A maker of small robot arms for laboratories and teaching needs a compact joint motor with its own angle sensing. Users guide the arm by hand while it is off, so the joint must turn freely without power, and no play may be felt at the load. It turns endlessly, indoors, in dry and clean air.

The motor sits between two links. Each takes M3 screws (ISO metric thread) on circles of 30 and 44 mm, four to a circle, entering 4 mm. The fixed link is a heavy aluminium frame that carries heat to 25 °C room air at 0.3 K/W. An existing three-phase drive on a 36 V rail gives sine currents up to 10 A peak and reads the angle over SPI at 3.3 V. The sensor lead must unplug without opening the motor.

The maker is a small motor firm with machining, winding, bonding and assembly. Its suppliers cover castings, mouldings, presswork, sheet metal, gears, magnets, bearings, circuit boards and surface treatment.

| Target | Value |
|---|---|
| Load held without time limit | 1.8 kg at 100 mm from the axis, in any attitude |
| Peak torque | 2.68 N m for 10 s from cold |
| Top speed, unloaded | 720 rpm |
| Diameter | 75 mm at most |
| Length between links | 55 mm at most |
| Mass | 600 g at most |
| Angle signal | absolute within a turn, steps of 0.1° or finer |
| Volume | 1,500 a year |
| Works cost | €120 at most |

## Design

**What the joint has to carry**

With the axis level, 1.8 kg at 100 mm asks for 1.8 × 9.81 × 0.1 = 1.77 N m. With the axis upright, the same 18 N tilts the output with 1.8 N m. Peak torque is 2.68 N m. Holding still is the hard case for heat, because one phase can carry the crest of the current for hours.

**No gears, and the rotor outside**

A 6:1 planetary stage would cut the motor's peak torque to 0.45 N m. But the motor would have to reach 4,320 rpm, the teeth would bring play, and a hand on the arm would feel the rotor's inertia 36 times over. It would also add gears and bearings to a €120 product. I drive the load directly.

At one magnetic shear, torque grows with the square of the gap diameter. In a 75 mm body an inner rotor has housing, yoke and teeth around it, which leaves a gap of about 46 mm. With 25 mm of core it needs 32 kPa at peak. An outer rotor with a 60.5 mm gap needs 19 kPa in a body only 68 mm across, so the rotor goes outside.

**Twenty-four teeth, 28 poles, 30 turns**

The core is 60 mm across and 25 mm long, and the air gap is 0.5 mm. The 28 NdFeB tiles, 24 x 4.5 x 1.75 mm, sit in a steel sleeve with a 1.7 mm wall. The gap field is about 1.2 × 1.76/(1.76 + 0.5) = 0.93 T. Half a magnet's flux then loads the sleeve to 0.93 × 2.25/1.7 = 1.2 T, which mild steel carries easily.

I estimate 0.0193 Wb of linkage per phase, still to be tested. At 720 rpm this gives 14 × 75.4 × 0.0193 × √3 = 35.3 V between phases. One more turn per tooth would pass 36 V, and fewer turns would need more current. So each tooth carries 30 turns of 0.45 mm wire in two layers, eight coils in series to a phase, in star. Torque per ampere is 1.5 × 14 × 0.0193 = 0.405 N m. Rated torque takes about 4.5 A and peak about 7 A, within the drive's 10 A.

The sheets are 0.35 mm electrical steel, 70 to a core and 105,000 a year. Laser cutting at an assumed €0.30 a sheet would cost €21 a motor, so cost decides for a progressive die. Once there is a die, windows under the slots cost little more and save about 50 g. The spokes between them lead each coil's heat inward.

**Getting the heat into the link**

At 4.5 A the cold winding loses 1.5 × 4.5² × 1.6 = 49 W, and about 67 W when hot. The path runs through spokes, aluminium tube, base and cover. I estimate 1.05 K/W for it. With the link's 0.3 K/W, the winding settles near 25 + 67 × 1.35 = 115 °C. The phase that holds the crest may reach 140 °C, against 155 °C for the class F slot coating.

This is why base and cover are aluminium 6061, and why four ribs in the cover stand on the base. The ribs also carry the link's threads.

**Two small bearings on one hollow shaft**

A single large four-point or crossed-roller bearing would take the tilt, at a price this budget cannot bear. Two stock 6802 bearings, 15 x 24 x 5 mm with centres 25 mm apart, see 1.8/0.025 = 72 N each. Their static rating is around 1 kN.

The rear bearing locates the rotor. Its seat is 0.01 mm tight, but aluminium warmed by 60 K outgrows the ring by about 0.017 mm, so the ring is bonded as well. The front outer ring slides in with 0.01 mm of play, and a wave washer loads it with about 36 N. This takes the internal play out of both bearings. Left loose, the ring would have about 0.027 mm of play in the warm tube. Over 25 mm between bearings that is 0.1 mm at the load, which a hand can feel. So this ring is bonded too, while the washer loads it.

The shaft is one piece with the output cap. A hollow screw, M13 x 0.5, clamps both inner rings and their spacer against the cap's hub. At 3 N m it pulls with 3/(0.21 × 0.013) = 1.1 kN.

**Cap, base and cover from bar**

These three could be die cast. At 1,500 a year the tools would weigh on each part, and seats, threads and centring faces would still need machining. I turn and mill them from bar and anodise them, with fits and threads masked.

The cap's threads are blind, 4.5 mm deep, because the coil ends lie 0.5 mm behind its plate. A comb on the cap spaces the magnets. The sleeve is bonded with 0.05 mm of play on the diameter, just more than the 0.046 mm by which the warm cap outgrows it. The base's lip reaches 0.5 mm into the sleeve and clears it by 0.3 mm, which keeps coarse dirt out.

**Angle sensing at the shaft's end**

An optical disc would need a hub of its own, which adds length. A ring magnet glued in the shaft's hollow screw, under a 14-bit magnetic chip, needs 0.8 mm of gap and no contact. Its step is 360/16,384 = 0.022°. The board's three screws are unevenly spaced, so it fits at one angle only.

**Wires through one notch**

Nothing electrical crosses to the rotor, so rotation is endless. The three winding leads rise through a slot in the base to a small terminal board, where the drive's phase wires are soldered. The keyed sensor plug enters above them, through the same notch in the cover and under its back wall, with the cover on.

**Assembly against the magnets' pull**

1. Bond the sheets, coat the slots, wind and varnish.
2. Press and bond the rear bearing into the base. Glue the core on the tube, where a flat clocks it, then fit the terminal board and solder the leads.
3. Bond the sleeve to the cap and glue the magnets in.
4. With the tube upward, drop in spacer and washer, then the front bearing with a thin coat of retaining compound on its outer ring. Lower the rotor in a fixture. The shaft's end is just through the front bearing when the magnets reach the core, so the bearing guides them.
5. Tighten the hollow screw while the compound is wet, so that it sets under the washer's load. Then glue in the sensor magnet, and fit sensor board and cover. Calibrate the electrical zero.

For service, four screws free the cover and three the sensor board. Unscrewing the retainer releases the rotor.

**Check against the brief**

- 1.8 kg at 100 mm without time limit: to be tested. 115 °C average and 140 °C at the hottest phase are estimates, and hold only on the stated link. On a poorly cooled one the drive must limit the current to about 2 A, or 0.8 N m.
- 2.68 N m for 10 s: to be tested. With no heat escaping, the crest phase would warm by about 120 K.
- 720 rpm unloaded: 35.3 V of 36 V by estimate, to be tested. If the motor falls short, each tooth must lose a turn, for about 3% more current. At rated torque the cold winding allows at most (20.8 − 7.2)/(14 × 0.0193) = 50 rad/s, or 480 rpm, and less when hot.
- Diameter: met, 68 mm of at most 75 mm. Length: met, 42 + 6 = 48 mm of at most 55 mm.
- Mass: met. The pieces add up to about 530 g against 600 g, to be weighed.
- Link screws: met. They enter 4 mm, and on both circles the threads are 4.5 mm deep at the output and 6 mm in the cover. A screw that enters more than 6 mm on the fixed side would reach the base.
- Angle signal: steps met at 0.022°, where 0.1° is asked, with the 14-bit chip under the sensor board; absolute over one turn. The chip, an AS5047P, speaks SPI at 3.3 V as the drive does. Accuracy is to be tested.
- Sensor lead unplugs with the motor closed: met, as long as the phase wires lie within the 1.5 mm between the base and the plug's path.
- Endless rotation: met. Turning by hand: no gear or brake resists it, but the magnets' cogging is to be tested.
- No play: to be tested. The washer preloads both bearings, and the compound fills the front seat's 0.01 mm. When warm, the bond must also hold back the 0.017 mm by which the seat outgrows the ring. That strains the tube's 2.5 mm wall by 0.017/24 = 0.07%, or 49 MPa, and pulls on the bond with at most 49 × 2.5/12 = 10 MPa. Strong retaining compounds bear about 25 MPa in shear when cold. Whether the bond holds in the warm tube, and the bearings there stay free of play and still turn lightly, is to be tested.
- 1,500 a year: the processes suit it.
- €120: not costed. The stamped core, stock bearings and missing gearbox serve it. Before release, the parts, the working hours and the die's share must be priced.

Without a brake the load falls when power fails, and can strike a hand. A spring-applied brake would lock a joint that must turn freely without power, so the 36 V rail needs a battery that lasts until the drive has lowered the load. If the drive itself fails, the load still falls, so hands must stay out from under it. That hazard stays open: the arm's maker has to say whether the arm can take a counterweight or balance spring.

There is no temperature sensor, so the drive must model the heating. I must still ask whether the existing drive can; if not, the winding needs a sensor. The motor is unsealed. That suits dry, clean air indoors, but steel dust will find the magnets, so the links must be free of chips before it is fitted.

The battery on the 36 V rail is missing too, and I would not release the motor without it. It lies outside the model that follows. For each joint at rated load it must give about 67 W, and the drive's own needs, until the load is down. The arm's maker has to say how many joints that is and how long the lowering takes.

design.py (build123d, millimetres) builds the pieces and their assembly, and ends with product, the parts list, where each made piece names the folder of its shop programs. Its other words: bodies: what moves as one, the first standing still; joins: how the copies of a body hold; joints: a tree, each at 0 in the pose drawn; flexible: thin and springy; cables: drawn only; order: each copy with the way it comes from, and how far; show: about six seconds of the product at work; stands: false if it is held, hung or bolted down; mounted: what a wall, door or bench holds; part_of: the larger machine; in_place: wound, tied or threaded where it sits; yearly: how many are made in a year; spec: the ratings, loads, sizes and flows of such a product; drives: what moves each axis; tools: tool points with their payload.

FILE: design.py
"""Direct-drive joint motor with encoder cover: outer rotor, 24 slots, 28 poles, 36 V.

It stands on its output face, with the terminal notch toward -y.
"""
import math

from build123d import *


# ---- Outside
BODY_D = 68
BARE_L = 42
COVER_D, COVER_H, COVER_CHAMFER = 63, 6, 1.5
CAP_H, CAP_FACE_D = 5, 60
BEVEL_H = 2
SLEEVE_L = 29
RUNNING_GAP = 1
BASE_H = BARE_L - CAP_H - SLEEVE_L - RUNNING_GAP
BREAK, LEAD_IN, CHAMFER = 0.2, 0.3, 0.5
GLUE_PLAY = 0.08  # on the diameter, where a stamped or sintered part is bonded

# ---- Mounting faces: ISO metric coarse threads, four to a circle; the cover's run through its whole height
M3, M3_PITCH, M3_CLEAR, M3_MOUTH = 3, 0.5, 3.4, 3.3
M2, M2_PITCH, M2_CLEAR = 2, 0.4, 2.2
INNER_PCD, OUTER_PCD, SCREW_PCD = 30, 44, 53.5
HOLES, HOLE_START = 4, 45
OUTPUT_THREAD_L, OUTPUT_DRILL_L = 4.5, 5.3  # blind, so that no screw reaches the winding

# ---- Stator core
STATOR_D, STATOR_BORE = 60, 29
SHEET, SHEETS = 0.35, 70
STACK_L, STACK_TOP = 25, 33.5
SHEET_STEP = (STACK_L - SHEET) / (SHEETS - 1)  # a sheet and its film of adhesive
STACK_Z = STACK_TOP - STACK_L
SLOTS, FIRST_TOOTH = 24, -120
SLOT_PITCH = 360 / SLOTS
TOOTH_W, ROOT_R, SHOE_R, TIP_R, SLOT_MOUTH, SLOT_CORNER = 2.1, 20.6, 28.7, 29.3, 1.8, 0.3
WINDOW_INNER_R, WINDOW_OUTER_R, WINDOW_CORNER = 15.5, 19.2, 0.8
SPOKE_W = 1.2  # a spoke under each tooth leads its coil's heat to the tube
FLAT_AT = 14  # the flat that clocks the core and carries its torque
INSULATION = 0.1

# ---- Winding: eight coils of 30 turns in series to a phase, in star; small letters are reversed
WINDING = "AabBCcaABbcC" * 2
VOLTS, PEAK_AMPS, PHASE_OHMS = 36, 10.7, 3.35  # the rotor locked, with the whole rail across two phases
WIRE_D, WIRE_PITCH, LAYER_TURNS = 0.45, 0.5, 15  # the nearest stock wire: 3.2 ohm cold between phases
COIL_R = 20.8
COIL_STRAIGHT = STACK_L + 2 * INSULATION
INNER_LAYER_R = TOOTH_W / 2 + INSULATION + WIRE_D / 2
OUTER_LAYER_R = INNER_LAYER_R + WIRE_PITCH
COIL_END_Z = STACK_TOP + INSULATION
LOOP_R, LOOP_Z = 18.8, 35.3
LINK_R, LINK_Z = 17.2, {"A": 36.1, "B": 36.8, "C": 37.5}
LEAD_R, LEAD_Z = 20, 37.3
SPLICE_D, SPLICE_BORE, SPLICE_L, SPLICE_R, SPLICE_TOOTH = 2, 1, 2, 19.5, 21.5
SPLICE_SEAT = {"A": 180, "B": 300, "C": 60}

# ---- Bearings: two 6802-ZZ, ISO 15 series 618
# The retainer clamps both inner rings and their spacer against the hub. The rear bearing locates the rotor;
# the front outer ring is bonded in its seat while a wave washer preloads it.
BEARING_BORE, BEARING_D, BEARING_W = 15, 24, 5
REAR_SEAT_D = BEARING_D - 0.01  # fit M7
FRONT_SEAT_D = BEARING_D + 0.01  # fit H7
INNER_RING_D, OUTER_RING_BORE = 17.9, 18.3
FRONT_BEARING_Z, REAR_BEARING_Z = 9.5, 34.5
WASHER_D, WASHER_BORE, WASHER_T, WASHER_WAVES = 23.6, 19.6, 0.3, 3
WASHER_FITTED, WASHER_FREE = 1, 1.8  # 36 N; 29 to 43 N with the spacer held to +-0.05 and the tube's shoulders to +-0.1
BEARING_SPACER_Z = FRONT_BEARING_Z + BEARING_W
BEARING_SPACER_L, BEARING_SPACER_BORE = REAR_BEARING_Z - BEARING_SPACER_Z, BEARING_BORE + 0.1
COLLAR_D, COLLAR_Z, COLLAR_W = 21, 2.5, 1.5  # centres the spacer in the tube until the shaft comes
FRONT_SHOULDER_Z = BEARING_SPACER_Z + WASHER_FITTED

# ---- Rotor
AIR_GAP = 0.5
SLEEVE_BORE = 64.6
SLEEVE_SEAT_D = SLEEVE_BORE - 0.05  # bonded: the warm aluminium would overstrain a pressed sleeve
POLES, MAGNET_W, MAGNET_L, MAGNET_Z = 28, 4.5, 24, STACK_Z
CAP_PLATE, HUB_D = 5.8, 17.5
CAP_POCKET_D, CAP_POCKET_PCD, CAP_POCKET_FLOOR = 20, 40, 2.5
COMB_BORE, COMB_SLOT = 61, MAGNET_W + 0.1
COMB_TOP = FRONT_BEARING_Z
RING_GROOVE_D, RING_GROOVE_W = 52.6, 0.6
SHAFT_BORE, SHAFT_BORE_L = 12.7, 21
JOURNAL_D = BEARING_BORE - 0.02  # all along, so that the front bearing guides the magnets over the core
RETAINER_Z = REAR_BEARING_Z + BEARING_W
SHAFT_END = RETAINER_Z - 0.5  # short of the ring's face, so that the retainer bears on the ring
SHAFT_THREAD, SHAFT_PITCH, SHAFT_THREAD_L = 13, 0.5, 16.5

# ---- Shaft retainer and sensor magnet
RETAINER_D, RETAINER_BORE, RETAINER_SHANK = 18.6, 10, 15
RETAINER_FLANGE, RETAINER_FACE_D = BARE_L - RETAINER_Z, 17.8
RELIEF_D, RELIEF_W = 12.2, 1.3
BOSS_D, BOSS_H = 14, 1.1
PIN_HOLE_D, PIN_PCD, PIN_HOLE_DEPTH = 2.2, 15.2, 1.7  # for a face spanner with 2 mm pins
RING_D, RING_BORE, RING_H = 12, 6, 2
RING_SEAT = RETAINER_FLANGE + BOSS_H - RING_H

# ---- Base: tube, lip, groove and pockets
BASE_PLATE = 4
LIP_D, LIP_BORE, LIP_H = 64, 62, BARE_L - BASE_H - STACK_TOP
TUBE_D, TUBE_BORE, TUBE_END, SHOULDER_D = STATOR_BORE - GLUE_PLAY, 21.5, 8, 32
GROOVE_D, GROOVE_BORE, GROOVE_DEPTH = 59.5, 57.2, 0.8
POCKET_W, POCKET_L, POCKET_Y, POCKET_CORNER, POCKET_DEPTH = 16, 11, -23.2, 2, 1.5
WIRE_SLOT_W, WIRE_SLOT_L, WIRE_Y = 10, 4, -20.8
BOARD_PCD, BOARD_THREAD_L, BOARD_DRILL_L = 27.5, 5, 6
BOARD_ANGLES = (14, 166, 270)  # clear of the mounting screws, the last one right behind the socket

# ---- Rear cover
CENTRE_D, CENTRE_DEPTH = 25, 0.2
NOTCH_W, NOTCH_Y, NOTCH_CORNER, NOTCH_MOUTH = 15, -23, 1.5, 1
SINK_D, SINK_DEPTH = 6.3, 0.3  # ISO 15065, let in so that the largest head stays 0.25 under the mounting face
COVER_PLATE, COVER_BORE = 1.5, 57.5
BROW_H = 2.8  # the notch's back wall; the encoder's plug goes in under it
BROW_W = 0.8
PAD_W, PAD_CORNER = 6.5, 3  # the ribs that carry the mounting threads and stand on the base
SPIGOT_D, SPIGOT_H = GROOVE_D - 0.06, 0.6
HEAD_D, HEAD_RIM, HEAD_KEY = 6, 0.2, 2  # the largest head of DIN 7991
COVER_SCREW_L = 10
HEAD_Z = BARE_L + COVER_H - SINK_DEPTH - (SINK_D - HEAD_D) / 2 + HEAD_RIM

# ---- Terminal board
TERMINAL_T, TERMINAL_PLAY = 1, 0.2
TERMINAL_CORNER = 3  # clears the ends of the cover's spigot wherever the board lies in its pocket
TERMINAL_PITCH, PHASE_PAD_Y, PHASE_PAD_W, PHASE_PAD_L = 2.54, -25.5, 1.7, 3
LEAD_HOLE_D, LEAD_PAD_D, SOLDER_H = 1.2, 1.4, 0.4
TERMINAL_X = {"A": -TERMINAL_PITCH, "B": 0, "C": TERMINAL_PITCH}
TERMINAL_Z = BARE_L - POCKET_DEPTH

# ---- Encoder board: all parts hang under it, the chip 0.8 above the magnet, the socket on a tongue at the notch
ENCODER_D, ENCODER_T, ENCODER_CORNER = 33, 0.8, 1
TONGUE_W, TONGUE_Y = 12, NOTCH_Y + BROW_W + 0.3
SCALLOP_D = PAD_W + 1
SOCKET_W, SOCKET_L, SOCKET_H = 7, 2.8, 1.75  # Hirose DF52, six ways
PLUG_W, PLUG_L, PLUG_H, PLUG_KEY = 5.4, 2.2, 1.3, 0.4
SOCKET_Y = TONGUE_Y + 0.6  # its mouth
CHIP_W, CHIP_L, CHIP_H, CHIP_STANDOFF = 5, 4.4, 1.1, 0.1  # TSSOP-14
CHIP_SPAN, CHIP_PITCH, CHIP_LEAD_W, CHIP_LEAD_T = 6.4, 0.65, 0.25, 0.15
SPACER_D, SPACER_H = 3.5, 3
BOARD_HEAD_D, BOARD_HEAD_H, BOARD_SCREW_L = 4, 0.5, 8
LOBES_D, LOBES_CORE, LOBES_DEPTH = 1.35, 0.95, 0.7  # hexalobular socket no. 4, ISO 10664
ENCODER_Z = BARE_L + SPACER_H
ENCODER_TOP = ENCODER_Z + ENCODER_T

REAR, FRONT = [0, 0, 1], [0, 0, -1]
UP = (Align.CENTER, Align.CENTER, Align.MIN)
DOWN = (Align.CENTER, Align.CENTER, Align.MAX)


def polar(radius, angle, side=0.0):
    """The point at that radius and angle, moved anticlockwise square to the radius by side."""
    c, s = math.cos(math.radians(angle)), math.sin(math.radians(angle))
    return radius * c - side * s, radius * s + side * c


BOARD_HOLES = [polar(BOARD_PCD / 2, angle) for angle in BOARD_ANGLES]


def half_section(*points):
    """The section of a turned piece, from (diameter, z) points."""
    with BuildSketch(Plane.XZ) as section:
        Polygon(*[(d / 2, z) for d, z in points], align=None)
    return section.sketch


def rounded_outline(corners):
    """A face from (x, y, corner radius) points."""
    with BuildSketch() as outline:
        Polygon(*[corner[:2] for corner in corners], align=None)
        for x, y, radius in corners:
            fillet(outline.vertices().sort_by_distance((x, y, 0))[0], radius)
    return outline.sketch


def slot_corners():
    """A winding slot along +x, between parallel teeth; its mouth runs out past the rim."""
    side = [polar(ROOT_R, -SLOT_PITCH / 2, TOOTH_W / 2), polar(SHOE_R, -SLOT_PITCH / 2, TOOTH_W / 2),
            (TIP_R, -SLOT_MOUTH / 2), (STATOR_D / 2 + 1, -SLOT_MOUTH / 2)]
    return [(x, y, SLOT_CORNER) for x, y in side + [(x, -y) for x, y in reversed(side)]]


def window_corners():
    """A lightening window along +x, under a slot and between two spokes."""
    side = [polar(radius, -SLOT_PITCH / 2, SPOKE_W / 2) for radius in (WINDOW_INNER_R, WINDOW_OUTER_R)]
    return [(x, y, WINDOW_CORNER) for x, y in side + [(x, -y) for x, y in reversed(side)]]


def cover_pocket(behind_brow=False):
    """The hollow of the cover, between its four ribs; its deeper level ends behind the notch's brow."""
    with BuildSketch() as pocket:
        Circle(COVER_BORE / 2)
        with PolarLocations(COVER_BORE / 2, HOLES, HOLE_START):
            SlotCenterToCenter(COVER_BORE - INNER_PCD, PAD_W, mode=Mode.SUBTRACT)
        if behind_brow:
            with Locations((0, NOTCH_Y + BROW_W)):
                Rectangle(COVER_D, COVER_D, align=(Align.CENTER, Align.MAX), mode=Mode.SUBTRACT)
        fillet([v for v in pocket.vertices() if math.hypot(v.X, v.Y) > SCREW_PCD / 2 and abs(v.Y) > PAD_W], PAD_CORNER)
    return pocket.sketch


# ---- Rotor
def make_front_cap():
    """Output flange and hollow shaft in one; z = 0 is the output face."""
    with BuildPart() as cap:
        revolve(half_section(
            (0, 0), (CAP_FACE_D, 0), (BODY_D, BEVEL_H), (BODY_D, CAP_H - BREAK), (BODY_D - 2 * BREAK, CAP_H),
            (SLEEVE_SEAT_D, CAP_H), (SLEEVE_SEAT_D, COMB_TOP - CHAMFER), (SLEEVE_SEAT_D - CHAMFER, COMB_TOP),
            (JOURNAL_D, COMB_TOP), (JOURNAL_D, SHAFT_END - CHAMFER), (JOURNAL_D - 2 * LEAD_IN, SHAFT_END), (0, SHAFT_END)), Axis.Z)
        # Room for the coil ends
        with BuildSketch(Plane.XY.offset(CAP_PLATE)):
            Circle(COMB_BORE / 2)
            Circle(HUB_D / 2, mode=Mode.SUBTRACT)
        extrude(amount=COMB_TOP - CAP_PLATE, mode=Mode.SUBTRACT)
        # Lightening pockets between the mounting holes
        with BuildSketch(Plane.XY.offset(CAP_POCKET_FLOOR)), PolarLocations(CAP_POCKET_PCD / 2, HOLES, 180 / HOLES):
            Circle(CAP_POCKET_D / 2)
        extrude(amount=CAP_PLATE - CAP_POCKET_FLOOR, mode=Mode.SUBTRACT)
        # A comb spaces the magnets and keys them to the cap
        with BuildSketch(Plane.XY.offset(MAGNET_Z)):
            with PolarLocations(COMB_BORE / 2, POLES):
                Rectangle(BODY_D - COMB_BORE, COMB_SLOT)
        extrude(amount=COMB_TOP - MAGNET_Z, mode=Mode.SUBTRACT)
        # Bore, and the thread M13 x 0.5 for the retainer
        core_d, thread_z = SHAFT_THREAD - SHAFT_PITCH, SHAFT_END - SHAFT_THREAD_L
        revolve(half_section(
            (0, 0), (SHAFT_BORE + 2 * CHAMFER, 0), (SHAFT_BORE, CHAMFER), (SHAFT_BORE, SHAFT_BORE_L),
            (core_d, SHAFT_BORE_L), (core_d, thread_z), (SHAFT_THREAD, thread_z),
            (SHAFT_THREAD, SHAFT_END), (0, SHAFT_END)), Axis.Z, mode=Mode.SUBTRACT)
        # Ring groove and mounting holes of the output face
        revolve(half_section((RING_GROOVE_D - RING_GROOVE_W, 0), (RING_GROOVE_D + RING_GROOVE_W, 0),
                             (RING_GROOVE_D, RING_GROOVE_W / 2)), Axis.Z, mode=Mode.SUBTRACT)
        for pcd in (INNER_PCD, OUTER_PCD):
            with Locations(Rot(180, 0, 0)), PolarLocations(pcd / 2, HOLES):
                CounterSinkHole(M3 / 2, M3_MOUTH / 2, OUTPUT_THREAD_L, counter_sink_angle=90)
                Hole((M3 - M3_PITCH) / 2, OUTPUT_DRILL_L)
    return cap.part


def make_rotor_sleeve():
    """The steel ring that closes the magnets' flux; z = 0 lies on the cap."""
    with BuildPart() as sleeve:
        with BuildSketch():
            Circle(BODY_D / 2)
            Circle(SLEEVE_BORE / 2, mode=Mode.SUBTRACT)
        extrude(amount=SLEEVE_L)
        chamfer(sleeve.edges().group_by(Axis.Z)[-1].sort_by(SortBy.RADIUS)[-1], CHAMFER)
        chamfer(sleeve.edges().group_by(Axis.Z)[0].sort_by(SortBy.RADIUS)[-1], BREAK)
        chamfer(sleeve.edges().filter_by(GeomType.CIRCLE).group_by(SortBy.RADIUS)[0], LEAD_IN)
    return sleeve.part


def make_rotor_magnet():
    """An arc tile, drawn about the centre of its arcs."""
    with BuildPart() as magnet:
        with BuildSketch():
            Circle((SLEEVE_BORE - GLUE_PLAY) / 2)
            Circle(STATOR_D / 2 + AIR_GAP, mode=Mode.SUBTRACT)
            Rectangle(BODY_D, MAGNET_W, align=(Align.MIN, Align.CENTER), mode=Mode.INTERSECT)
        extrude(amount=MAGNET_L)
    return magnet.part


def make_shaft_retainer():
    """A hollow flanged screw that carries the sensor magnet; z = 0 bears on the rear inner ring."""
    top, seat_d = RETAINER_FLANGE + BOSS_H, RING_D + GLUE_PLAY
    with BuildPart() as retainer:
        revolve(half_section(
            (RETAINER_BORE, -RETAINER_SHANK), (SHAFT_THREAD - 2 * CHAMFER, -RETAINER_SHANK),
            (SHAFT_THREAD, CHAMFER - RETAINER_SHANK), (SHAFT_THREAD, -RELIEF_W), (RELIEF_D, -RELIEF_W), (RELIEF_D, 0),
            (RETAINER_FACE_D, 0), (RETAINER_D, (RETAINER_D - RETAINER_FACE_D) / 2),
            (RETAINER_D, RETAINER_FLANGE - BREAK), (RETAINER_D - 2 * BREAK, RETAINER_FLANGE),
            (BOSS_D, RETAINER_FLANGE), (BOSS_D, top - BREAK), (BOSS_D - 2 * BREAK, top),
            (seat_d + 2 * BREAK, top), (seat_d, top - BREAK), (seat_d, RING_SEAT), (RETAINER_BORE, RING_SEAT)), Axis.Z)
        with Locations((0, 0, top)), PolarLocations(PIN_PCD / 2, HOLES):
            Hole(PIN_HOLE_D / 2, BOSS_H + PIN_HOLE_DEPTH)
    return retainer.part


def make_sensor_magnet():
    with BuildPart() as magnet:
        Cylinder(RING_D / 2, RING_H, align=UP)
        Hole(RING_BORE / 2)
        chamfer(magnet.edges().filter_by(GeomType.CIRCLE), BREAK)
    return magnet.part


def make_bearing_spacer():
    """The tube between the two inner rings; z = 0 is its front end."""
    with BuildPart() as spacer:
        Cylinder(HUB_D / 2, BEARING_SPACER_L, align=UP)
        with Locations((0, 0, COLLAR_Z)):
            Cylinder(COLLAR_D / 2, COLLAR_W, align=UP)
        Hole(BEARING_SPACER_BORE / 2)
        rims = spacer.edges().filter_by(GeomType.CIRCLE).group_by(SortBy.RADIUS)
        chamfer(rims[0] + rims[-1], LEAD_IN)
    return spacer.part


def make_wave_washer():
    """Drawn at its free height, about its middle plane."""
    rise, steps = (WASHER_FREE - WASHER_T) / 2, 8 * WASHER_WAVES
    with BuildPart() as washer:
        with BuildLine(mode=Mode.PRIVATE):
            rims = [Spline([(*polar(d / 2, 360 * k / steps), rise * math.sin(math.tau * WASHER_WAVES * k / steps) - WASHER_T / 2)
                            for k in range(steps)], periodic=True) for d in (WASHER_BORE, WASHER_D)]
        add(Solid.extrude(Face.make_surface_from_curves(*[rim.edge() for rim in rims]), (0, 0, WASHER_T)))
    return washer.part


def make_bearing_inner_ring():
    with BuildPart() as ring:
        Cylinder(INNER_RING_D / 2, BEARING_W, align=UP)
        Hole(BEARING_BORE / 2)
        chamfer(ring.edges().filter_by(GeomType.CIRCLE).group_by(SortBy.RADIUS)[0], LEAD_IN)
    return ring.part


def make_bearing_outer_ring():
    """With its balls and shields."""
    with BuildPart() as ring:
        Cylinder(BEARING_D / 2, BEARING_W, align=UP)
        Hole(OUTER_RING_BORE / 2)
        chamfer(ring.edges().filter_by(GeomType.CIRCLE).group_by(SortBy.RADIUS)[-1], LEAD_IN)
    return ring.part


# ---- Stator
def make_base():
    """Flange and bearing tube; z = 0 is the rear face."""
    lip_z, shoulder_z, end_z = -BASE_H - LIP_H, STACK_TOP - BARE_L, TUBE_END - BARE_L
    front_seat_z, rear_seat_z = FRONT_SHOULDER_Z - BARE_L, REAR_BEARING_Z - BARE_L
    with BuildPart() as base:
        revolve(half_section(
            (0, end_z), (TUBE_D - 2 * CHAMFER, end_z), (TUBE_D, end_z + CHAMFER), (TUBE_D, shoulder_z),
            (SHOULDER_D, shoulder_z), (SHOULDER_D, -BASE_PLATE), (LIP_BORE, -BASE_PLATE), (LIP_BORE, lip_z),
            (LIP_D - 2 * LEAD_IN, lip_z), (LIP_D, lip_z + LEAD_IN), (LIP_D, -BASE_H),
            (BODY_D - 2 * BREAK, -BASE_H), (BODY_D, BREAK - BASE_H), (BODY_D, -BEVEL_H), (COVER_D, 0), (0, 0)), Axis.Z)
        # Two seats for the 6802 bearings, with a shoulder between them
        revolve(half_section(
            (0, end_z), (FRONT_SEAT_D + 2 * LEAD_IN, end_z), (FRONT_SEAT_D, end_z + LEAD_IN), (FRONT_SEAT_D, front_seat_z),
            (TUBE_BORE, front_seat_z), (TUBE_BORE, rear_seat_z), (REAR_SEAT_D, rear_seat_z),
            (REAR_SEAT_D, -LEAD_IN), (REAR_SEAT_D + 2 * LEAD_IN, 0), (0, 0)), Axis.Z, mode=Mode.SUBTRACT)
        # Flat for the core
        with Locations((0, FLAT_AT - GLUE_PLAY, end_z)):
            Box(TUBE_D, TUBE_D, shoulder_z - end_z, align=(Align.CENTER, Align.MIN, Align.MIN), mode=Mode.SUBTRACT)
        # Groove that centres the cover
        with BuildSketch():
            Circle(GROOVE_D / 2)
            Circle(GROOVE_BORE / 2, mode=Mode.SUBTRACT)
        extrude(amount=-GROOVE_DEPTH, mode=Mode.SUBTRACT)
        # Pocket of the terminal board, and the slot for the three leads
        with BuildSketch(), Locations((0, POCKET_Y)):
            RectangleRounded(POCKET_W, POCKET_L, POCKET_CORNER)
        extrude(amount=-POCKET_DEPTH, mode=Mode.SUBTRACT)
        with BuildSketch(), Locations((0, WIRE_Y)):
            SlotOverall(WIRE_SLOT_W, WIRE_SLOT_L)
        extrude(amount=-BASE_PLATE, mode=Mode.SUBTRACT)
        for pcd in (OUTER_PCD, SCREW_PCD):
            with PolarLocations(pcd / 2, HOLES, HOLE_START):
                Hole(M3 / 2, BASE_PLATE)
        with Locations(*BOARD_HOLES):
            Hole(M2 / 2, BOARD_THREAD_L)
            Hole((M2 - M2_PITCH) / 2, BOARD_DRILL_L)
    return base.part


def make_lamination():
    slot, window = rounded_outline(slot_corners()), rounded_outline(window_corners())
    with BuildPart() as lamination:
        with BuildSketch():
            Circle(STATOR_D / 2)
            with PolarLocations(0, SLOTS, SLOT_PITCH / 2):
                add(slot, mode=Mode.SUBTRACT)
                add(window, mode=Mode.SUBTRACT)
        extrude(amount=SHEET)
        with BuildSketch():
            Circle(STATOR_BORE / 2)
            split(bisect_by=Plane.XZ.offset(-FLAT_AT))
        extrude(amount=SHEET, mode=Mode.SUBTRACT)
    return lamination.part


def make_slot_insulation():
    """The epoxy skin on the slots and on both ends of the teeth; z = 0 is the stack's front face."""
    slot = rounded_outline(slot_corners())
    lined_slot = offset(slot, -INSULATION)
    with BuildPart() as skin:
        with BuildSketch(Plane.XY.offset(-INSULATION)):
            Circle(STATOR_D / 2 - BREAK)
            Circle(WINDOW_OUTER_R + BREAK, mode=Mode.SUBTRACT)
            with PolarLocations(0, SLOTS, SLOT_PITCH / 2):
                add(lined_slot, mode=Mode.SUBTRACT)
        extrude(amount=COIL_STRAIGHT)
        with BuildSketch():
            Circle(STATOR_D / 2)
            with PolarLocations(0, SLOTS, SLOT_PITCH / 2):
                add(slot, mode=Mode.SUBTRACT)
        extrude(amount=STACK_L, mode=Mode.SUBTRACT)
    return skin.part


def coil_sides():
    """The (y, z) of each straight of a coil's wire: out along the tooth in the first layer, back in the second."""
    levels = [WIRE_D / 2 + k * WIRE_PITCH / 2 for k in range(2 * LAYER_TURNS)]
    sides = [(INNER_LAYER_R, z) for z in levels] + [(OUTER_LAYER_R, z) for z in reversed(levels)]
    return [(-radius * (-1) ** k, z) for k, (radius, z) in enumerate(sides)]


def make_coil():
    """The wire round a tooth that points along z; both ends lie at -x."""
    with BuildPart() as coil:
        with BuildLine() as path:
            last = None
            for y, z in coil_sides():
                x = math.copysign(COIL_STRAIGHT / 2, y)
                side = Line((x, y, z), (-x, y, z))
                if last:
                    TangentArc(last @ 1, side @ 0, tangent=last % 1)
                last = side
        with BuildSketch(Plane(path.wire() @ 0, z_dir=path.wire() % 0)):
            Circle(WIRE_D / 2)
        sweep(path=path.wire())
    return coil.part


def make_star_splice():
    with BuildPart() as splice:
        Cylinder(SPLICE_D / 2, SPLICE_L, align=UP)
        Hole(SPLICE_BORE / 2)
    return splice.part


def make_terminal_board():
    with BuildPart() as board:
        with BuildSketch():
            RectangleRounded(POCKET_W - 2 * TERMINAL_PLAY, POCKET_L - 2 * TERMINAL_PLAY, TERMINAL_CORNER)
            with Locations(*[(x, WIRE_Y - POCKET_Y) for x in TERMINAL_X.values()]):
                Circle(LEAD_HOLE_D / 2, mode=Mode.SUBTRACT)
        extrude(amount=TERMINAL_T)
    return board.part


def make_pad_solder():
    """The tinning of a pad that takes a phase wire of the drive."""
    with BuildPart() as solder:
        with BuildSketch():
            SlotOverall(PHASE_PAD_L, PHASE_PAD_W, rotation=90)
        extrude(amount=SOLDER_H)
        fillet(solder.edges().group_by(Axis.Z)[-1], 0.9 * SOLDER_H)
    return solder.part


def make_lead_solder():
    """The joint of a winding lead."""
    with BuildPart() as solder:
        Cone(LEAD_PAD_D / 2, WIRE_D / 2, SOLDER_H, align=UP)
        Cylinder(LEAD_HOLE_D / 2, TERMINAL_T, align=DOWN)
    return solder.part


# ---- Encoder and cover
def make_encoder_board():
    """Its uneven holes let it fit one way only, with the socket toward the notch."""
    with BuildPart() as board:
        with BuildSketch() as outline:
            Circle(ENCODER_D / 2)
            Rectangle(TONGUE_W, -TONGUE_Y, align=(Align.CENTER, Align.MAX))
            with PolarLocations(INNER_PCD / 2, HOLES, HOLE_START):
                Circle(SCALLOP_D / 2, mode=Mode.SUBTRACT)
            fillet([v for v in outline.vertices() if abs(v.Y) > ENCODER_CORNER], ENCODER_CORNER)
            with Locations(*BOARD_HOLES):
                Circle(M2_CLEAR / 2, mode=Mode.SUBTRACT)
        extrude(amount=ENCODER_T)
    return board.part


def make_encoder_socket():
    """Hangs from z = 0, with its keyed mouth at y = 0."""
    with BuildPart() as socket:
        Box(SOCKET_W, SOCKET_L, SOCKET_H, align=(Align.CENTER, Align.MIN, Align.MAX))
        with BuildSketch(Plane.XZ), Locations((0, -SOCKET_H / 2)):
            Rectangle(PLUG_W, PLUG_H)
            Rectangle(PLUG_W + 2 * PLUG_KEY, PLUG_KEY, align=(Align.CENTER, Align.MIN))
        extrude(amount=-PLUG_L, mode=Mode.SUBTRACT)
    return socket.part


def make_encoder_chip():
    """Hangs from z = 0 on its two rows of seven leads."""
    with BuildPart() as chip:
        with Locations((0, 0, -CHIP_STANDOFF)):
            Box(CHIP_W, CHIP_L, CHIP_H - CHIP_STANDOFF, align=DOWN)
        with GridLocations(CHIP_PITCH, CHIP_PITCH, 7, 1):
            Box(CHIP_LEAD_W, CHIP_SPAN, CHIP_LEAD_T, align=DOWN)
    return chip.part


def make_board_spacer():
    with BuildPart() as spacer:
        Cylinder(SPACER_D / 2, SPACER_H, align=UP)
        Hole(M2_CLEAR / 2)
    return spacer.part


def make_board_screw():
    with BuildPart() as screw:
        Cylinder(BOARD_HEAD_D / 2, BOARD_HEAD_H, align=UP)
        Cylinder(M2 / 2, BOARD_SCREW_L, align=DOWN)
        chamfer(screw.edges().group_by(Axis.Z)[0], BREAK)
        with BuildSketch(Plane.XY.offset(BOARD_HEAD_H)):
            Circle(LOBES_D / 2)
            with PolarLocations(LOBES_D / 2, 6, 30):
                Circle((LOBES_D - LOBES_CORE) / 2, mode=Mode.SUBTRACT)
        extrude(amount=-LOBES_DEPTH, mode=Mode.SUBTRACT)
    return screw.part


def make_rear_cover():
    """z = 0 lies on the base."""
    pocket, deep_pocket = cover_pocket(), cover_pocket(behind_brow=True)
    with BuildPart() as cover:
        revolve(half_section(
            (0, 0), (COVER_BORE, 0), (COVER_BORE, -SPIGOT_H), (SPIGOT_D - LEAD_IN, -SPIGOT_H), (SPIGOT_D, LEAD_IN - SPIGOT_H),
            (SPIGOT_D, 0), (COVER_D, 0), (COVER_D, COVER_H - COVER_CHAMFER), (COVER_D - 2 * COVER_CHAMFER, COVER_H),
            (CENTRE_D, COVER_H), (CENTRE_D - 2 * CENTRE_DEPTH, COVER_H - CENTRE_DEPTH), (0, COVER_H - CENTRE_DEPTH)), Axis.Z)
        extrude(pocket, COVER_H - BROW_H, mode=Mode.SUBTRACT)
        extrude(deep_pocket, COVER_H - COVER_PLATE, mode=Mode.SUBTRACT)
        # Notch over the terminals and before the encoder's socket
        with BuildSketch() as outline:
            Circle(COVER_D / 2)
            with Locations((0, NOTCH_Y)):
                RectangleRounded(NOTCH_W, NOTCH_W, NOTCH_CORNER, align=(Align.CENTER, Align.MAX), mode=Mode.SUBTRACT)
            fillet(outline.vertices().group_by(Axis.Y)[0], NOTCH_MOUTH)
        extrude(amount=2 * COVER_H, both=True, mode=Mode.INTERSECT)
        for pcd in (INNER_PCD, OUTER_PCD):
            with Locations((0, 0, COVER_H)), PolarLocations(pcd / 2, HOLES, HOLE_START):
                CounterSinkHole(M3 / 2, M3_MOUTH / 2, counter_sink_angle=90)
        with Locations((0, 0, COVER_H - SINK_DEPTH)), PolarLocations(SCREW_PCD / 2, HOLES, HOLE_START):
            CounterSinkHole(M3_CLEAR / 2, SINK_D / 2, counter_sink_angle=90)
    return cover.part


def make_cover_screw():
    with BuildPart() as screw:
        revolve(half_section(
            (0, -COVER_SCREW_L), (M3 - 2 * LEAD_IN, -COVER_SCREW_L), (M3, LEAD_IN - COVER_SCREW_L),
            (M3, -HEAD_RIM - (HEAD_D - M3) / 2), (HEAD_D, -HEAD_RIM), (HEAD_D, 0), (0, 0)), Axis.Z)
        with BuildSketch():
            RegularPolygon(HEAD_KEY / 2, 6, major_radius=False)
        extrude(amount=-0.6 * HEAD_KEY, mode=Mode.SUBTRACT)
    return screw.part


# ---- Wiring
def tooth_angle(tooth):
    return FIRST_TOOTH + tooth * SLOT_PITCH


def coil_place(tooth):
    angle = tooth_angle(tooth)
    return Plane((*polar(COIL_R, angle), STACK_Z + STACK_L / 2), x_dir=(0, 0, -1), z_dir=(*polar(1, angle), 0)).location


def copies(name, count):
    return [f"{name}-{k + 1}" for k in range(count)]


def way_point(radius, angle, z, up=0, around=0):
    return ["stator", [*polar(radius, angle), z], [*polar(0, angle, around), up]]


def coil_ends(tooth):
    """Radius and angle of the wire ends where the phase current enters and leaves that tooth's coil."""
    start, *_, finish = coil_sides()
    ends = [(math.hypot(COIL_R + z, y), tooth_angle(tooth) + math.degrees(math.atan2(y, COIL_R + z))) for y, z in (start, finish)]
    return ends if WINDING[tooth].isupper() else ends[::-1]


def phase_wires(phase):
    """One phase's wire outside its coils: the lead from the terminal board, seven links, and the tail to the star point."""
    ends = [coil_ends(tooth) for tooth in range(SLOTS) if WINDING[tooth].upper() == phase]
    first, last = ends[0][0], ends[-1][1]

    hole_angle = math.degrees(math.atan2(WIRE_Y, TERMINAL_X[phase]))
    lead = [way_point(*first, COIL_END_Z, up=1)]
    if abs(hole_angle - first[1]) > SLOT_PITCH:
        lead.append(way_point(LEAD_R, (first[1] + hole_angle) / 2, LEAD_Z, around=math.copysign(1, hole_angle - first[1])))
    lead += [["stator", [TERMINAL_X[phase], WIRE_Y, z], REAR] for z in (TERMINAL_Z - 1, TERMINAL_Z + TERMINAL_T)]

    links = []
    for (_, out), (into, _) in zip(ends, ends[1:]):
        span = into[1] - out[1]
        if span < 2 * SLOT_PITCH:
            over = [way_point(LOOP_R, out[1] + span / 2, LOOP_Z, around=1)]
        else:
            over = [way_point(LINK_R, out[1] + span * share, LINK_Z[phase], around=1) for share in (0.15, 0.5, 0.85)]
        links.append([way_point(*out, COIL_END_Z, up=1), *over, way_point(*into, COIL_END_Z, up=-1)])

    star_angle = tooth_angle(SPLICE_TOOTH)
    (x, y), (dx, dy) = polar(SPLICE_R, star_angle), polar((SPLICE_BORE - WIRE_D) / 2, star_angle + SPLICE_SEAT[phase])
    tail = [way_point(*last, COIL_END_Z, up=1),
            way_point(LEAD_R, (last[1] + star_angle) / 2, LEAD_Z, around=math.copysign(1, star_angle - last[1])),
            *[["stator", [x + dx, y + dy, COIL_END_Z + z], FRONT] for z in (SPLICE_L, SPLICE_L / 2)]]
    return [{"d": WIRE_D, "finish": "copper", "through": way} for way in (lead, *links, tail)]


if __name__ == "__main__":
    lamination, coil, rotor_magnet = make_lamination(), make_coil(), make_rotor_magnet()
    inner_ring, outer_ring = make_bearing_inner_ring(), make_bearing_outer_ring()
    pad_solder, lead_solder = make_pad_solder(), make_lead_solder()
    board_spacer, board_screw, cover_screw = make_board_spacer(), make_board_screw(), make_cover_screw()
    pole_places = [Location((0, 0, MAGNET_Z), (0, 0, 360 * k / POLES)) for k in range(POLES)]
    assembly = Compound(children=[
        Location((0, 0, BARE_L)) * make_base(),  # Base-1
        *[Location((0, 0, STACK_Z + k * SHEET_STEP)) * lamination for k in range(SHEETS)],  # Lamination
        Location((0, 0, STACK_Z)) * make_slot_insulation(),  # Slot insulation-1
        *[coil_place(tooth) * coil for tooth in range(SLOTS)],  # Coil
        Location((*polar(SPLICE_R, tooth_angle(SPLICE_TOOTH)), COIL_END_Z)) * make_star_splice(),  # Star splice-1
        Location((0, POCKET_Y, TERMINAL_Z)) * make_terminal_board(),  # Terminal board-1
        *[Location((x, PHASE_PAD_Y, TERMINAL_Z + TERMINAL_T)) * pad_solder for x in TERMINAL_X.values()],  # Pad solder
        *[Location((x, WIRE_Y, TERMINAL_Z + TERMINAL_T)) * lead_solder for x in TERMINAL_X.values()],  # Lead solder
        *[Location((0, 0, z)) * outer_ring for z in (FRONT_BEARING_Z, REAR_BEARING_Z)],  # Bearing outer ring
        *[Location((0, 0, z)) * inner_ring for z in (FRONT_BEARING_Z, REAR_BEARING_Z)],  # Bearing inner ring
        Location((0, 0, 0)) * make_front_cap(),  # Front cap-1
        Location((0, 0, CAP_H)) * make_rotor_sleeve(),  # Rotor sleeve-1
        *[place * rotor_magnet for place in pole_places[0::2]],  # North magnet
        *[place * rotor_magnet for place in pole_places[1::2]],  # South magnet
        Location((0, 0, BEARING_SPACER_Z)) * make_bearing_spacer(),  # Bearing spacer-1
        Location((0, 0, FRONT_SHOULDER_Z - WASHER_FITTED / 2)) * make_wave_washer(),  # Wave washer-1
        Location((0, 0, RETAINER_Z)) * make_shaft_retainer(),  # Shaft retainer-1
        Location((0, 0, RETAINER_Z + RING_SEAT)) * make_sensor_magnet(),  # Sensor magnet-1
        *[Location((x, y, BARE_L)) * board_spacer for x, y in BOARD_HOLES],  # Board spacer
        Location((0, 0, ENCODER_Z)) * make_encoder_board(),  # Encoder board-1
        Location((0, SOCKET_Y, ENCODER_Z)) * make_encoder_socket(),  # Encoder socket-1
        Location((0, 0, ENCODER_Z)) * make_encoder_chip(),  # Encoder chip-1
        *[Location((x, y, ENCODER_TOP)) * board_screw for x, y in BOARD_HOLES],  # Board screw
        Location((0, 0, BARE_L)) * make_rear_cover(),  # Rear cover-1
        *[Location((0, 0, HEAD_Z)) * place * cover_screw for place in PolarLocations(SCREW_PCD / 2, HOLES, HOLE_START)],  # Cover screw
    ])

ANODISED = "#45444f anodised aluminium"
LAMINATIONS, COILS = copies("Lamination", SHEETS), copies("Coil", SLOTS)
MAGNETS = copies("North magnet", POLES // 2) + copies("South magnet", POLES // 2)
SOLDER = copies("Pad solder", 3) + copies("Lead solder", 3)

product = {
    "name": "Direct-drive robot joint motor with encoder",
    "yearly": 1500,
    "pieces": {
        "Base": {"folder": "base", "material": "aluminium 6061-T6", "finish": ANODISED},
        "Front cap": {"folder": "front_cap", "material": "aluminium 6061-T6", "finish": ANODISED, "threads": [
            {"male": False, "d": SHAFT_THREAD, "pitch": SHAFT_PITCH, "from": [0, 0, SHAFT_END], "to": [0, 0, SHAFT_END - SHAFT_THREAD_L]}]},
        "Rotor sleeve": {"folder": "rotor_sleeve", "material": "mild steel S235", "finish": "#45444f paint"},
        "Rear cover": {"folder": "rear_cover", "material": "aluminium 6061-T6", "finish": ANODISED},
        "Shaft retainer": {"folder": "shaft_retainer", "material": "stainless steel 303", "finish": "stainless steel", "threads": [
            {"male": True, "d": SHAFT_THREAD, "pitch": SHAFT_PITCH, "from": [0, 0, -RELIEF_W], "to": [0, 0, -RETAINER_SHANK]}]},
        "Bearing spacer": {"folder": "bearing_spacer", "material": "aluminium 6061-T6", "finish": "aluminium"},
        "Lamination": {"folder": "lamination", "material": "electrical steel M270-35A", "finish": "steel"},
        # Each phase is one length of class H enamelled wire, wound on the core and varnished; it is drawn as coils and links
        "Coil": {"folder": "coil", "material": "copper", "finish": "copper", "flexible": True},
        "Terminal board": {"folder": "terminal_board", "material": "FR4", "finish": "black plastic"},
        "Encoder board": {"folder": "encoder_board", "material": "FR4", "finish": "black plastic"},
        # A coat on the bonded stack, of which only the powder is bought; it is drawn as a piece
        "Slot insulation": {"bought": "epoxy resin powder, class F, fused on the core", "material": "resin", "finish": "#3f7a55 plastic"},
        # Crimped on the three stripped tails
        "Star splice": {"bought": "insulated copper parallel splice 2 x 2", "material": "copper", "finish": "white plastic"},
        "Pad solder": {"bought": "solder SAC305", "material": "tin", "finish": "chrome"},
        "Lead solder": {"bought": "solder wire SAC305", "material": "tin", "finish": "chrome"},
        "North magnet": {"bought": "arc magnet NdFeB N35H 24 x 4.5 x 1.75, north inside", "material": "NdFeB", "finish": "nickel", "grams": 1.43},
        "South magnet": {"bought": "arc magnet NdFeB N35H 24 x 4.5 x 1.75, south inside", "material": "NdFeB", "finish": "nickel", "grams": 1.43},
        "Sensor magnet": {"bought": "ring magnet NdFeB N35H 12 x 6 x 2, diametral", "material": "NdFeB", "finish": "nickel", "grams": 1.3},
        # A 6802-ZZ weighs 7 g
        "Bearing outer ring": {"bought": "BEARING 6802", "grams": 4.6},
        "Bearing inner ring": {"bought": "BEARING 6802", "grams": 2.4},
        "Wave washer": {"bought": "wave washer 19.6 x 23.6 x 0.3, three waves, 1.8 free", "material": "spring steel", "finish": "blackened steel", "flexible": True},
        "Encoder chip": {"bought": "magnetic angle sensor AS5047P, 14 bit, SPI, TSSOP-14", "material": "resin", "finish": "black plastic", "grams": 0.06},
        "Encoder socket": {"bought": "board socket Hirose DF52-6S-0.8H, keyed", "material": "LCP plastic", "finish": "black plastic", "grams": 0.05},
        "Board spacer": {"bought": "solder-on round spacer 3.5 x 2.2 x 3", "material": "brass C360", "finish": "brass"},
        "Board screw": {"bought": "ultra-low head hexalobular screw M2x8", "material": "bolt steel 23MnB4", "finish": "blackened steel", "threads": [
            {"male": True, "d": M2, "pitch": M2_PITCH, "from": [0, 0, 0], "to": [0, 0, -BOARD_SCREW_L]}]},
        "Cover screw": {"bought": "countersunk screw DIN 7991 M3x10", "material": "bolt steel 23MnB4", "finish": "blackened steel", "threads": [
            {"male": True, "d": M3, "pitch": M3_PITCH, "from": [0, 0, -HEAD_RIM - (HEAD_D - M3) / 2], "to": [0, 0, -COVER_SCREW_L]}]},
    },
    "bodies": {
        "stator": ["Base-1"],
        "rotor": ["Front cap-1", "Rotor sleeve-1", *MAGNETS, *copies("Bearing inner ring", 2), "Bearing spacer-1", "Shaft retainer-1", "Sensor magnet-1"],
    },
    "joins": [
        *[[a, b, "glue"] for a, b in zip(LAMINATIONS, LAMINATIONS[1:])],  # adhesive, put on as they are stacked on a mandrel
        *[[sheet, "Base-1", "glue"] for sheet in LAMINATIONS],  # retaining compound
        *[["Slot insulation-1", sheet, "glue"] for sheet in (LAMINATIONS[0], LAMINATIONS[-1])],  # fused to every sheet
        *[[part, "Slot insulation-1", "glue"] for part in [*COILS, "Star splice-1"]],  # impregnating varnish
        ["Terminal board-1", "Base-1", "glue"],
        *[[joint, "Terminal board-1", "solder"] for joint in SOLDER],
        # Both outer rings are bonded: the compound holds them when the warm tube lets go of them
        *[["Bearing outer ring-2", "Base-1", how] for how in ("press", "glue")],
        ["Bearing outer ring-1", "Base-1", "glue"],  # sets while the washer loads it
        # Removable thread locker; the retainer is tightened to 3 N m, and clamps the inner rings with 1.1 kN
        ["Shaft retainer-1", "Front cap-1", "glue"],
        *[[screw, "Base-1", "glue"] for screw in copies("Cover screw", HOLES) + copies("Board screw", 3)],
        ["Rotor sleeve-1", "Front cap-1", "glue"],
        *[[magnet, seat, "glue"] for magnet in MAGNETS for seat in ("Rotor sleeve-1", "Front cap-1")],
        ["Sensor magnet-1", "Shaft retainer-1", "glue"],
        *[[part, "Encoder board-1", "solder"] for part in ["Encoder socket-1", "Encoder chip-1", *copies("Board spacer", 3)]],  # reflowed with the parts
    ],
    "joints": [{"name": "output", "type": "hinge", "on": "stator", "moves": "rotor", "at": [0, 0, FRONT_BEARING_Z], "axis": [0, 0, 1]}],
    # Direct drive, without gearing or brake. A phase links 0.0193 Wb: 0.40 N m/A, and 35.3 V between phases at 720 rpm (20 rpm/V).
    "drives": [{"joint": "output", "by": [LAMINATIONS[SHEETS // 2], "North magnet-1"], "rated": 1.77, "peak": 2.68, "speed": 4320, "brake": False}],
    "tools": [{"on": "Front cap-1", "at": [0, 0, 0], "payload_kg": 1.8}],
    # The drive, with its fuse and stop circuit, is a unit of its own; no outside leads are fitted.
    # Motor rail: three phases from the drive, 36 V, on the terminal board's three pads. Set the drive to sine peaks of 4.5 A for the
    #   rated and 7 A for the peak torque; pads and leads bear the 10.7 A of a locked rotor.
    #   From each pad a lead runs through the base's slot to eight coils in series, and on to the star splice.
    # Sensor rail: 3.3 V, 15 mA from the drive, with the four SPI lines. Its keyed plug goes straight into the encoder's socket
    #   through the notch, with the cover on, 1.5 above the solder joints.
    # There is no brake, fan or temperature sensor. Heat leaves through spokes, tube, base and cover into the fixed link, 1.05 K/W.
    #   Holding the rated torque takes the winding to about 115 C (hottest coil 140 C) on a link that sinks heat to 25 C by 0.3 K/W.
    #   On any other link the drive's I2t limit keeps it under 120 C: 2 A for good, and from cold 4.5 A for 3 minutes or 7 A for 30 s.
    "cables": [wire for phase in TERMINAL_X for wire in phase_wires(phase)],
    "order": [
        {"group": "wound stator", "steps": [
            {"put": LAMINATIONS[:1]},
            *[{"put": [sheet], "from": REAR, "travel": 5} for sheet in LAMINATIONS[1:]],
            {"put": ["Slot insulation-1"], "in_place": "poured"},  # sprayed on as powder and fused
            {"put": COILS, "in_place": "wound"},
            {"put": ["Star splice-1"], "from": REAR, "travel": 10}]},
        {"group": "rotor", "steps": [
            {"put": ["Front cap-1"]},
            {"put": ["Rotor sleeve-1"], "from": REAR, "travel": 40},
            {"put": MAGNETS, "from": REAR, "travel": 40}]},
        {"group": "encoder", "steps": [
            {"put": ["Encoder board-1"]},
            {"put": ["Encoder socket-1", "Encoder chip-1", *copies("Board spacer", 3)], "from": FRONT, "travel": 10}]},
        {"put": ["Base-1"]},
        {"put": ["Bearing outer ring-2", "Bearing inner ring-2"], "from": REAR, "travel": 15},
        {"put": ["@wound stator"], "from": FRONT, "travel": 35},
        {"put": ["Terminal board-1"], "from": REAR, "travel": 10},
        {"put": SOLDER, "from": REAR, "travel": 10},  # melted in place
        # With the tube upward
        {"put": ["Bearing spacer-1"], "from": FRONT, "travel": 35},
        {"put": ["Wave washer-1"], "from": FRONT, "travel": 15},
        {"put": ["Bearing outer ring-1", "Bearing inner ring-1"], "from": FRONT, "travel": 15},
        # Held back against the magnets' pull; the shaft is right through the front bearing before they reach the core
        {"put": ["@rotor"], "from": FRONT, "travel": 45},
        {"put": ["Shaft retainer-1"], "from": REAR, "travel": 15},  # tightened before the front ring's compound sets
        {"put": ["Sensor magnet-1"], "from": REAR, "travel": 10},
        {"put": ["@encoder"], "from": REAR, "travel": 10},
        {"put": copies("Board screw", 3), "from": REAR, "travel": 15},
        {"put": ["Rear cover-1"], "from": REAR, "travel": 15},
        {"put": copies("Cover screw", HOLES), "from": REAR, "travel": 15},
    ],
    "show": [
        {"move": {"output": 90}, "seconds": 1},
        {"move": {"output": -45}, "seconds": 1},
        {"move": {"output": 180}, "seconds": 1},
        {"move": {"output": 1080}, "seconds": 3, "steady": True},
    ],
    # It can rest on its output face, but works only with the cover bolted to a link
    "stands": False,
    "mounted": ["Rear cover-1"],
    "part_of": "robot arm",
    "spec": {
        "size": [BODY_D, BODY_D, BARE_L + COVER_H], "grams": 530, "volts": 36,
        "mates": [[piece, f"PCD {pcd}"] for piece in ("Front cap-1", "Rear cover-1") for pcd in (INNER_PCD, OUTER_PCD)],
        "loads": [{"joint": "output", "newton_metres": 2.68},
                  {"on": "Front cap-1", "newtons": 18, "way": FRONT, "at": [100, 0, 0]}],  # the payload on its lever
    },
}
